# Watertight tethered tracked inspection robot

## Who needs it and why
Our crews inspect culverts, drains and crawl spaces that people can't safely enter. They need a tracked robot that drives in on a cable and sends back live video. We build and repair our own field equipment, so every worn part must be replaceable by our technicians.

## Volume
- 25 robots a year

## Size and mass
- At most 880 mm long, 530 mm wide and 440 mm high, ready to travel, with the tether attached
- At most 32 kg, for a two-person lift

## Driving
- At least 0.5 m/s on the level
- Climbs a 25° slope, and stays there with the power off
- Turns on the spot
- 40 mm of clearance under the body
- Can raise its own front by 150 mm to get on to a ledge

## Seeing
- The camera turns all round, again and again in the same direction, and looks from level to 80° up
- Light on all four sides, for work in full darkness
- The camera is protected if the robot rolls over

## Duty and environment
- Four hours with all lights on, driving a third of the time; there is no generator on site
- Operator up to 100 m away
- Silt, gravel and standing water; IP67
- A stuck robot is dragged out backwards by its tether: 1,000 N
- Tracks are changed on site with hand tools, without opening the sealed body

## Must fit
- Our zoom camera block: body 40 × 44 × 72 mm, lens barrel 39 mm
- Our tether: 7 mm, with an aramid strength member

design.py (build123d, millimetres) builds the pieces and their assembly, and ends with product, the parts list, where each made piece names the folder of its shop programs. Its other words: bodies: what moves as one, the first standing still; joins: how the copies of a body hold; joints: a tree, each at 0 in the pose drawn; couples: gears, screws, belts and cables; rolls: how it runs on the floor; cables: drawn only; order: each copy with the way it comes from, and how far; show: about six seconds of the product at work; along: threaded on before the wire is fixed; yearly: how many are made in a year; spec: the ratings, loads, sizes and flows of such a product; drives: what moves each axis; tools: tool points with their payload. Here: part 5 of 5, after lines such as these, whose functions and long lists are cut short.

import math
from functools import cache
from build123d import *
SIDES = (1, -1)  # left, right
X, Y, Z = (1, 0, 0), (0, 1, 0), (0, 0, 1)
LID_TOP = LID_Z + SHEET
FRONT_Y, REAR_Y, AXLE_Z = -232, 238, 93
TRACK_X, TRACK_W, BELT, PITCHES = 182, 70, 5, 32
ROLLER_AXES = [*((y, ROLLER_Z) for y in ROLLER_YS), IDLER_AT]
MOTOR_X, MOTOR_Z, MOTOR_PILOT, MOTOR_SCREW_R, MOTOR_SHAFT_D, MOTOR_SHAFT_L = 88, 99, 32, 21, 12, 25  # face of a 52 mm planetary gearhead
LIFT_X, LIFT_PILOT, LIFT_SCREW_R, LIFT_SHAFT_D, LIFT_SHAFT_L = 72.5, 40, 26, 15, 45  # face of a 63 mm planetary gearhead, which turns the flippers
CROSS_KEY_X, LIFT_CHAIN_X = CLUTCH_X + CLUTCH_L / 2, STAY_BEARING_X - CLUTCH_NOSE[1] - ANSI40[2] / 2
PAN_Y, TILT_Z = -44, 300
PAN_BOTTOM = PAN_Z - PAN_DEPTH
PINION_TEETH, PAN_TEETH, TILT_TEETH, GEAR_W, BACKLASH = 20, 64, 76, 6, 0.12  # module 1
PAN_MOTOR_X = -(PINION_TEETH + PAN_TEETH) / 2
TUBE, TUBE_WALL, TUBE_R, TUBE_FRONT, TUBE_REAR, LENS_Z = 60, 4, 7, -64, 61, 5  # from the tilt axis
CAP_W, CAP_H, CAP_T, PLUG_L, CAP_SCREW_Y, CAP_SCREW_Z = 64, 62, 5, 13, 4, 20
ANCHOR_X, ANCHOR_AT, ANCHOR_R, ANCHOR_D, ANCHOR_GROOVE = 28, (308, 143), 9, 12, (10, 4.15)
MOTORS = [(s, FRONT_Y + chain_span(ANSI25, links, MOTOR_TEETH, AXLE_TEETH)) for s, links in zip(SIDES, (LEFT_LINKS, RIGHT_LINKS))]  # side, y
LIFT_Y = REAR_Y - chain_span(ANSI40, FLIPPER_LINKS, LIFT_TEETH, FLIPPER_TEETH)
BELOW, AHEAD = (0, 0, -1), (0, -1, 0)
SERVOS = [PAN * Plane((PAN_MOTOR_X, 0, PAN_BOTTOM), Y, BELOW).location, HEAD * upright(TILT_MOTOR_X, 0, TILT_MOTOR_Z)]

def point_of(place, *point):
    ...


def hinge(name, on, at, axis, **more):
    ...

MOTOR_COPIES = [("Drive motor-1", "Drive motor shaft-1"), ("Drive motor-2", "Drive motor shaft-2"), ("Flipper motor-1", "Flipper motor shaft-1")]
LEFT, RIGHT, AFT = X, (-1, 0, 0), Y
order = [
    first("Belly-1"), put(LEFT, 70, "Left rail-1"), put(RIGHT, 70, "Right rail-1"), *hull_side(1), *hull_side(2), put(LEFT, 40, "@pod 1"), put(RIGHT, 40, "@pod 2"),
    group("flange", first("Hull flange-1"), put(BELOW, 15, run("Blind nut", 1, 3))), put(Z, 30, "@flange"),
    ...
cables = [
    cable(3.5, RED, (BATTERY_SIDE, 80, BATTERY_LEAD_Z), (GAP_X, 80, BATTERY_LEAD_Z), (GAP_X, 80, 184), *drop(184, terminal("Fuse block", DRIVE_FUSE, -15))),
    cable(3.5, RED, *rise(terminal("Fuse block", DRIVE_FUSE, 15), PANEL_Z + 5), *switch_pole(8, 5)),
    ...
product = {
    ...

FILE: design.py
    "joints": [
        *(hinge(f"{name} track", "hull", (s * TRACK_X, FRONT_Y, AXLE_Z), X) for name, s in zip(("left", "right"), SIDES)),
        *(hinge(f"{name} motor", "hull", (s * MOTOR_X, y, MOTOR_Z), X) for name, (s, y) in zip(("left", "right"), MOTORS)),
        hinge("flipper motor", "hull", (LIFT_X, LIFT_Y, MOTOR_Z), X),
        hinge("flippers", "hull", (0, REAR_Y, AXLE_Z), RIGHT),
        hinge("clutch", "flippers", (LIFT_CHAIN_X, REAR_Y, AXLE_Z), RIGHT, holds_by=["Slip clutch-1", "Flipper sprocket-1"]),
        *(hinge(f"{name} idler", "hull", (s * TRACK_X, REAR_Y, AXLE_Z), X) for name, s in zip(("left", "right"), SIDES)),
        *(hinge(f"roller {n}", "hull", (s * TRACK_X, *at), X) for n, (s, at) in enumerate(((s, at) for s in SIDES for at in ROLLER_AXES), 1)),
        hinge("pan", "hull", (0, PAN_Y, LID_TOP), Z),
        hinge("pan motor", "hull", (PAN_MOTOR_X, PAN_Y, PAN_BOTTOM), Z),
        hinge("tilt", "pan", (0, PAN_Y, TILT_Z), RIGHT, range=[-10, 90]),
        hinge("tilt motor", "tilt", point_of(SERVOS[1], 0, 0, 0), RIGHT),
    ],
    "couples": [
        {"follows": "left motor", "drive": "left track", "between": ["Motor sprocket-1", "Axle sprocket-1"], "belt": "Left chain-1"},
        {"follows": "right motor", "drive": "right track", "between": ["Motor sprocket-2", "Axle sprocket-2"], "belt": "Right chain-1"},
        {"follows": "flipper motor", "drive": "flippers", "between": ["Flipper motor sprocket-1", "Flipper sprocket-1"], "belt": "Flipper chain-1"},
        {"follows": "left idler", "drive": "left track", "between": ["Idler rim-1", "Drive rim-1"], "belt": "Track-1"},
        {"follows": "right idler", "drive": "right track", "between": ["Idler rim-2", "Drive rim-2"], "belt": "Track-2"},
        *({"follows": f"roller {k}", "drive": f"{name} track", "between": [f"Roller-{k}", f"Drive rim-{n}"], "belt": f"Track-{n}"} for n, name in ((1, "left"), (2, "right")) for k in range(4 * n - 3, 4 * n + 1)),
        {"follows": "pan motor", "drive": "pan", "ratio": -PAN_TEETH / PINION_TEETH, "between": ["Pinion-1", "Pan gear-1"]},
        {"follows": "tilt motor", "drive": "tilt", "ratio": TILT_TEETH / PINION_TEETH, "between": ["Pinion-2", "Tilt gear-1"]},
    ],
    "drives": [
        # 4.4 N m and 136 rpm through 24:14 give 79 rpm, and 0.65 m/s on the track's cord line. A brake holds 13 N m at the wheel; a slope of 30 degrees asks 5.5
        {"joint": "left track", "by": list(MOTOR_COPIES[0]), "rated": 7, "peak": 20, "speed": 476, "brake": True},
        {"joint": "right track", "by": list(MOTOR_COPIES[1]), "rated": 7, "peak": 20, "speed": 476, "brake": True},
        # 48 N m through 16:9, and 59 at the current limit. Lifting the nose takes 70 N m with the tips sliding: 2.2 kN in a chain that is allowed 3.6.
        # The clutch slips at 110 N m, on the arms' side of all gearing: a blow puts 3.4 kN on the chain at most, and 62 N m on a gearhead that bears 100. The angle sensor is on the arms' side too
        {"joint": "flippers", "by": list(MOTOR_COPIES[2]), "rated": 80, "peak": 100, "speed": 30, "brake": True},
        # The current limit keeps a stalled gearhead under its peak, so tilt can find its zero by creeping on to its stop
        {"joint": "pan", "by": ["Camera motor-1", "Camera motor shaft-1"], "rated": 0.8, "peak": 1.4, "speed": 56},
        {"joint": "tilt", "by": ["Camera motor-2", "Camera motor shaft-2"], "rated": 1, "peak": 1.7, "speed": 47},
    ],
    "tools": [{"on": "Window-1", "at": [0, PAN_Y + TUBE_FRONT - CAP_T, TILT_Z + LENS_Z], "payload_kg": 0}],
    "rolls": {"along": list(AHEAD), "wheels": [["left track", "Drive rim-1"], ["right track", "Drive rim-2"]]},
    "cables": cables,
    "order": order,
    "show": [
        {"light": True, "move": {"roll": 400}, "seconds": 1.6},
        {"move": {"pan": 70, "tilt": 60}, "seconds": 1.2},
        {"move": {"pan": -120, "tilt": -10}, "seconds": 1.4},
        {"move": {"flippers": 185, "pan": 0, "tilt": 0}, "seconds": 2},
        {"move": {"roll": 650}, "seconds": 1},
    ],
    "spec": {"size": [480, 792, 399], "grams": 24900, "volts": 25.6, "watts": 77, "ip": 67, "run_hours": 4,
             "loads": [{"joint": "flippers", "newton_metres": 70}, {"on": "Tether pin-1", "newtons": 1000, "way": [0, 1, 0], "at": [0, *ANCHOR_AT]}]},
}
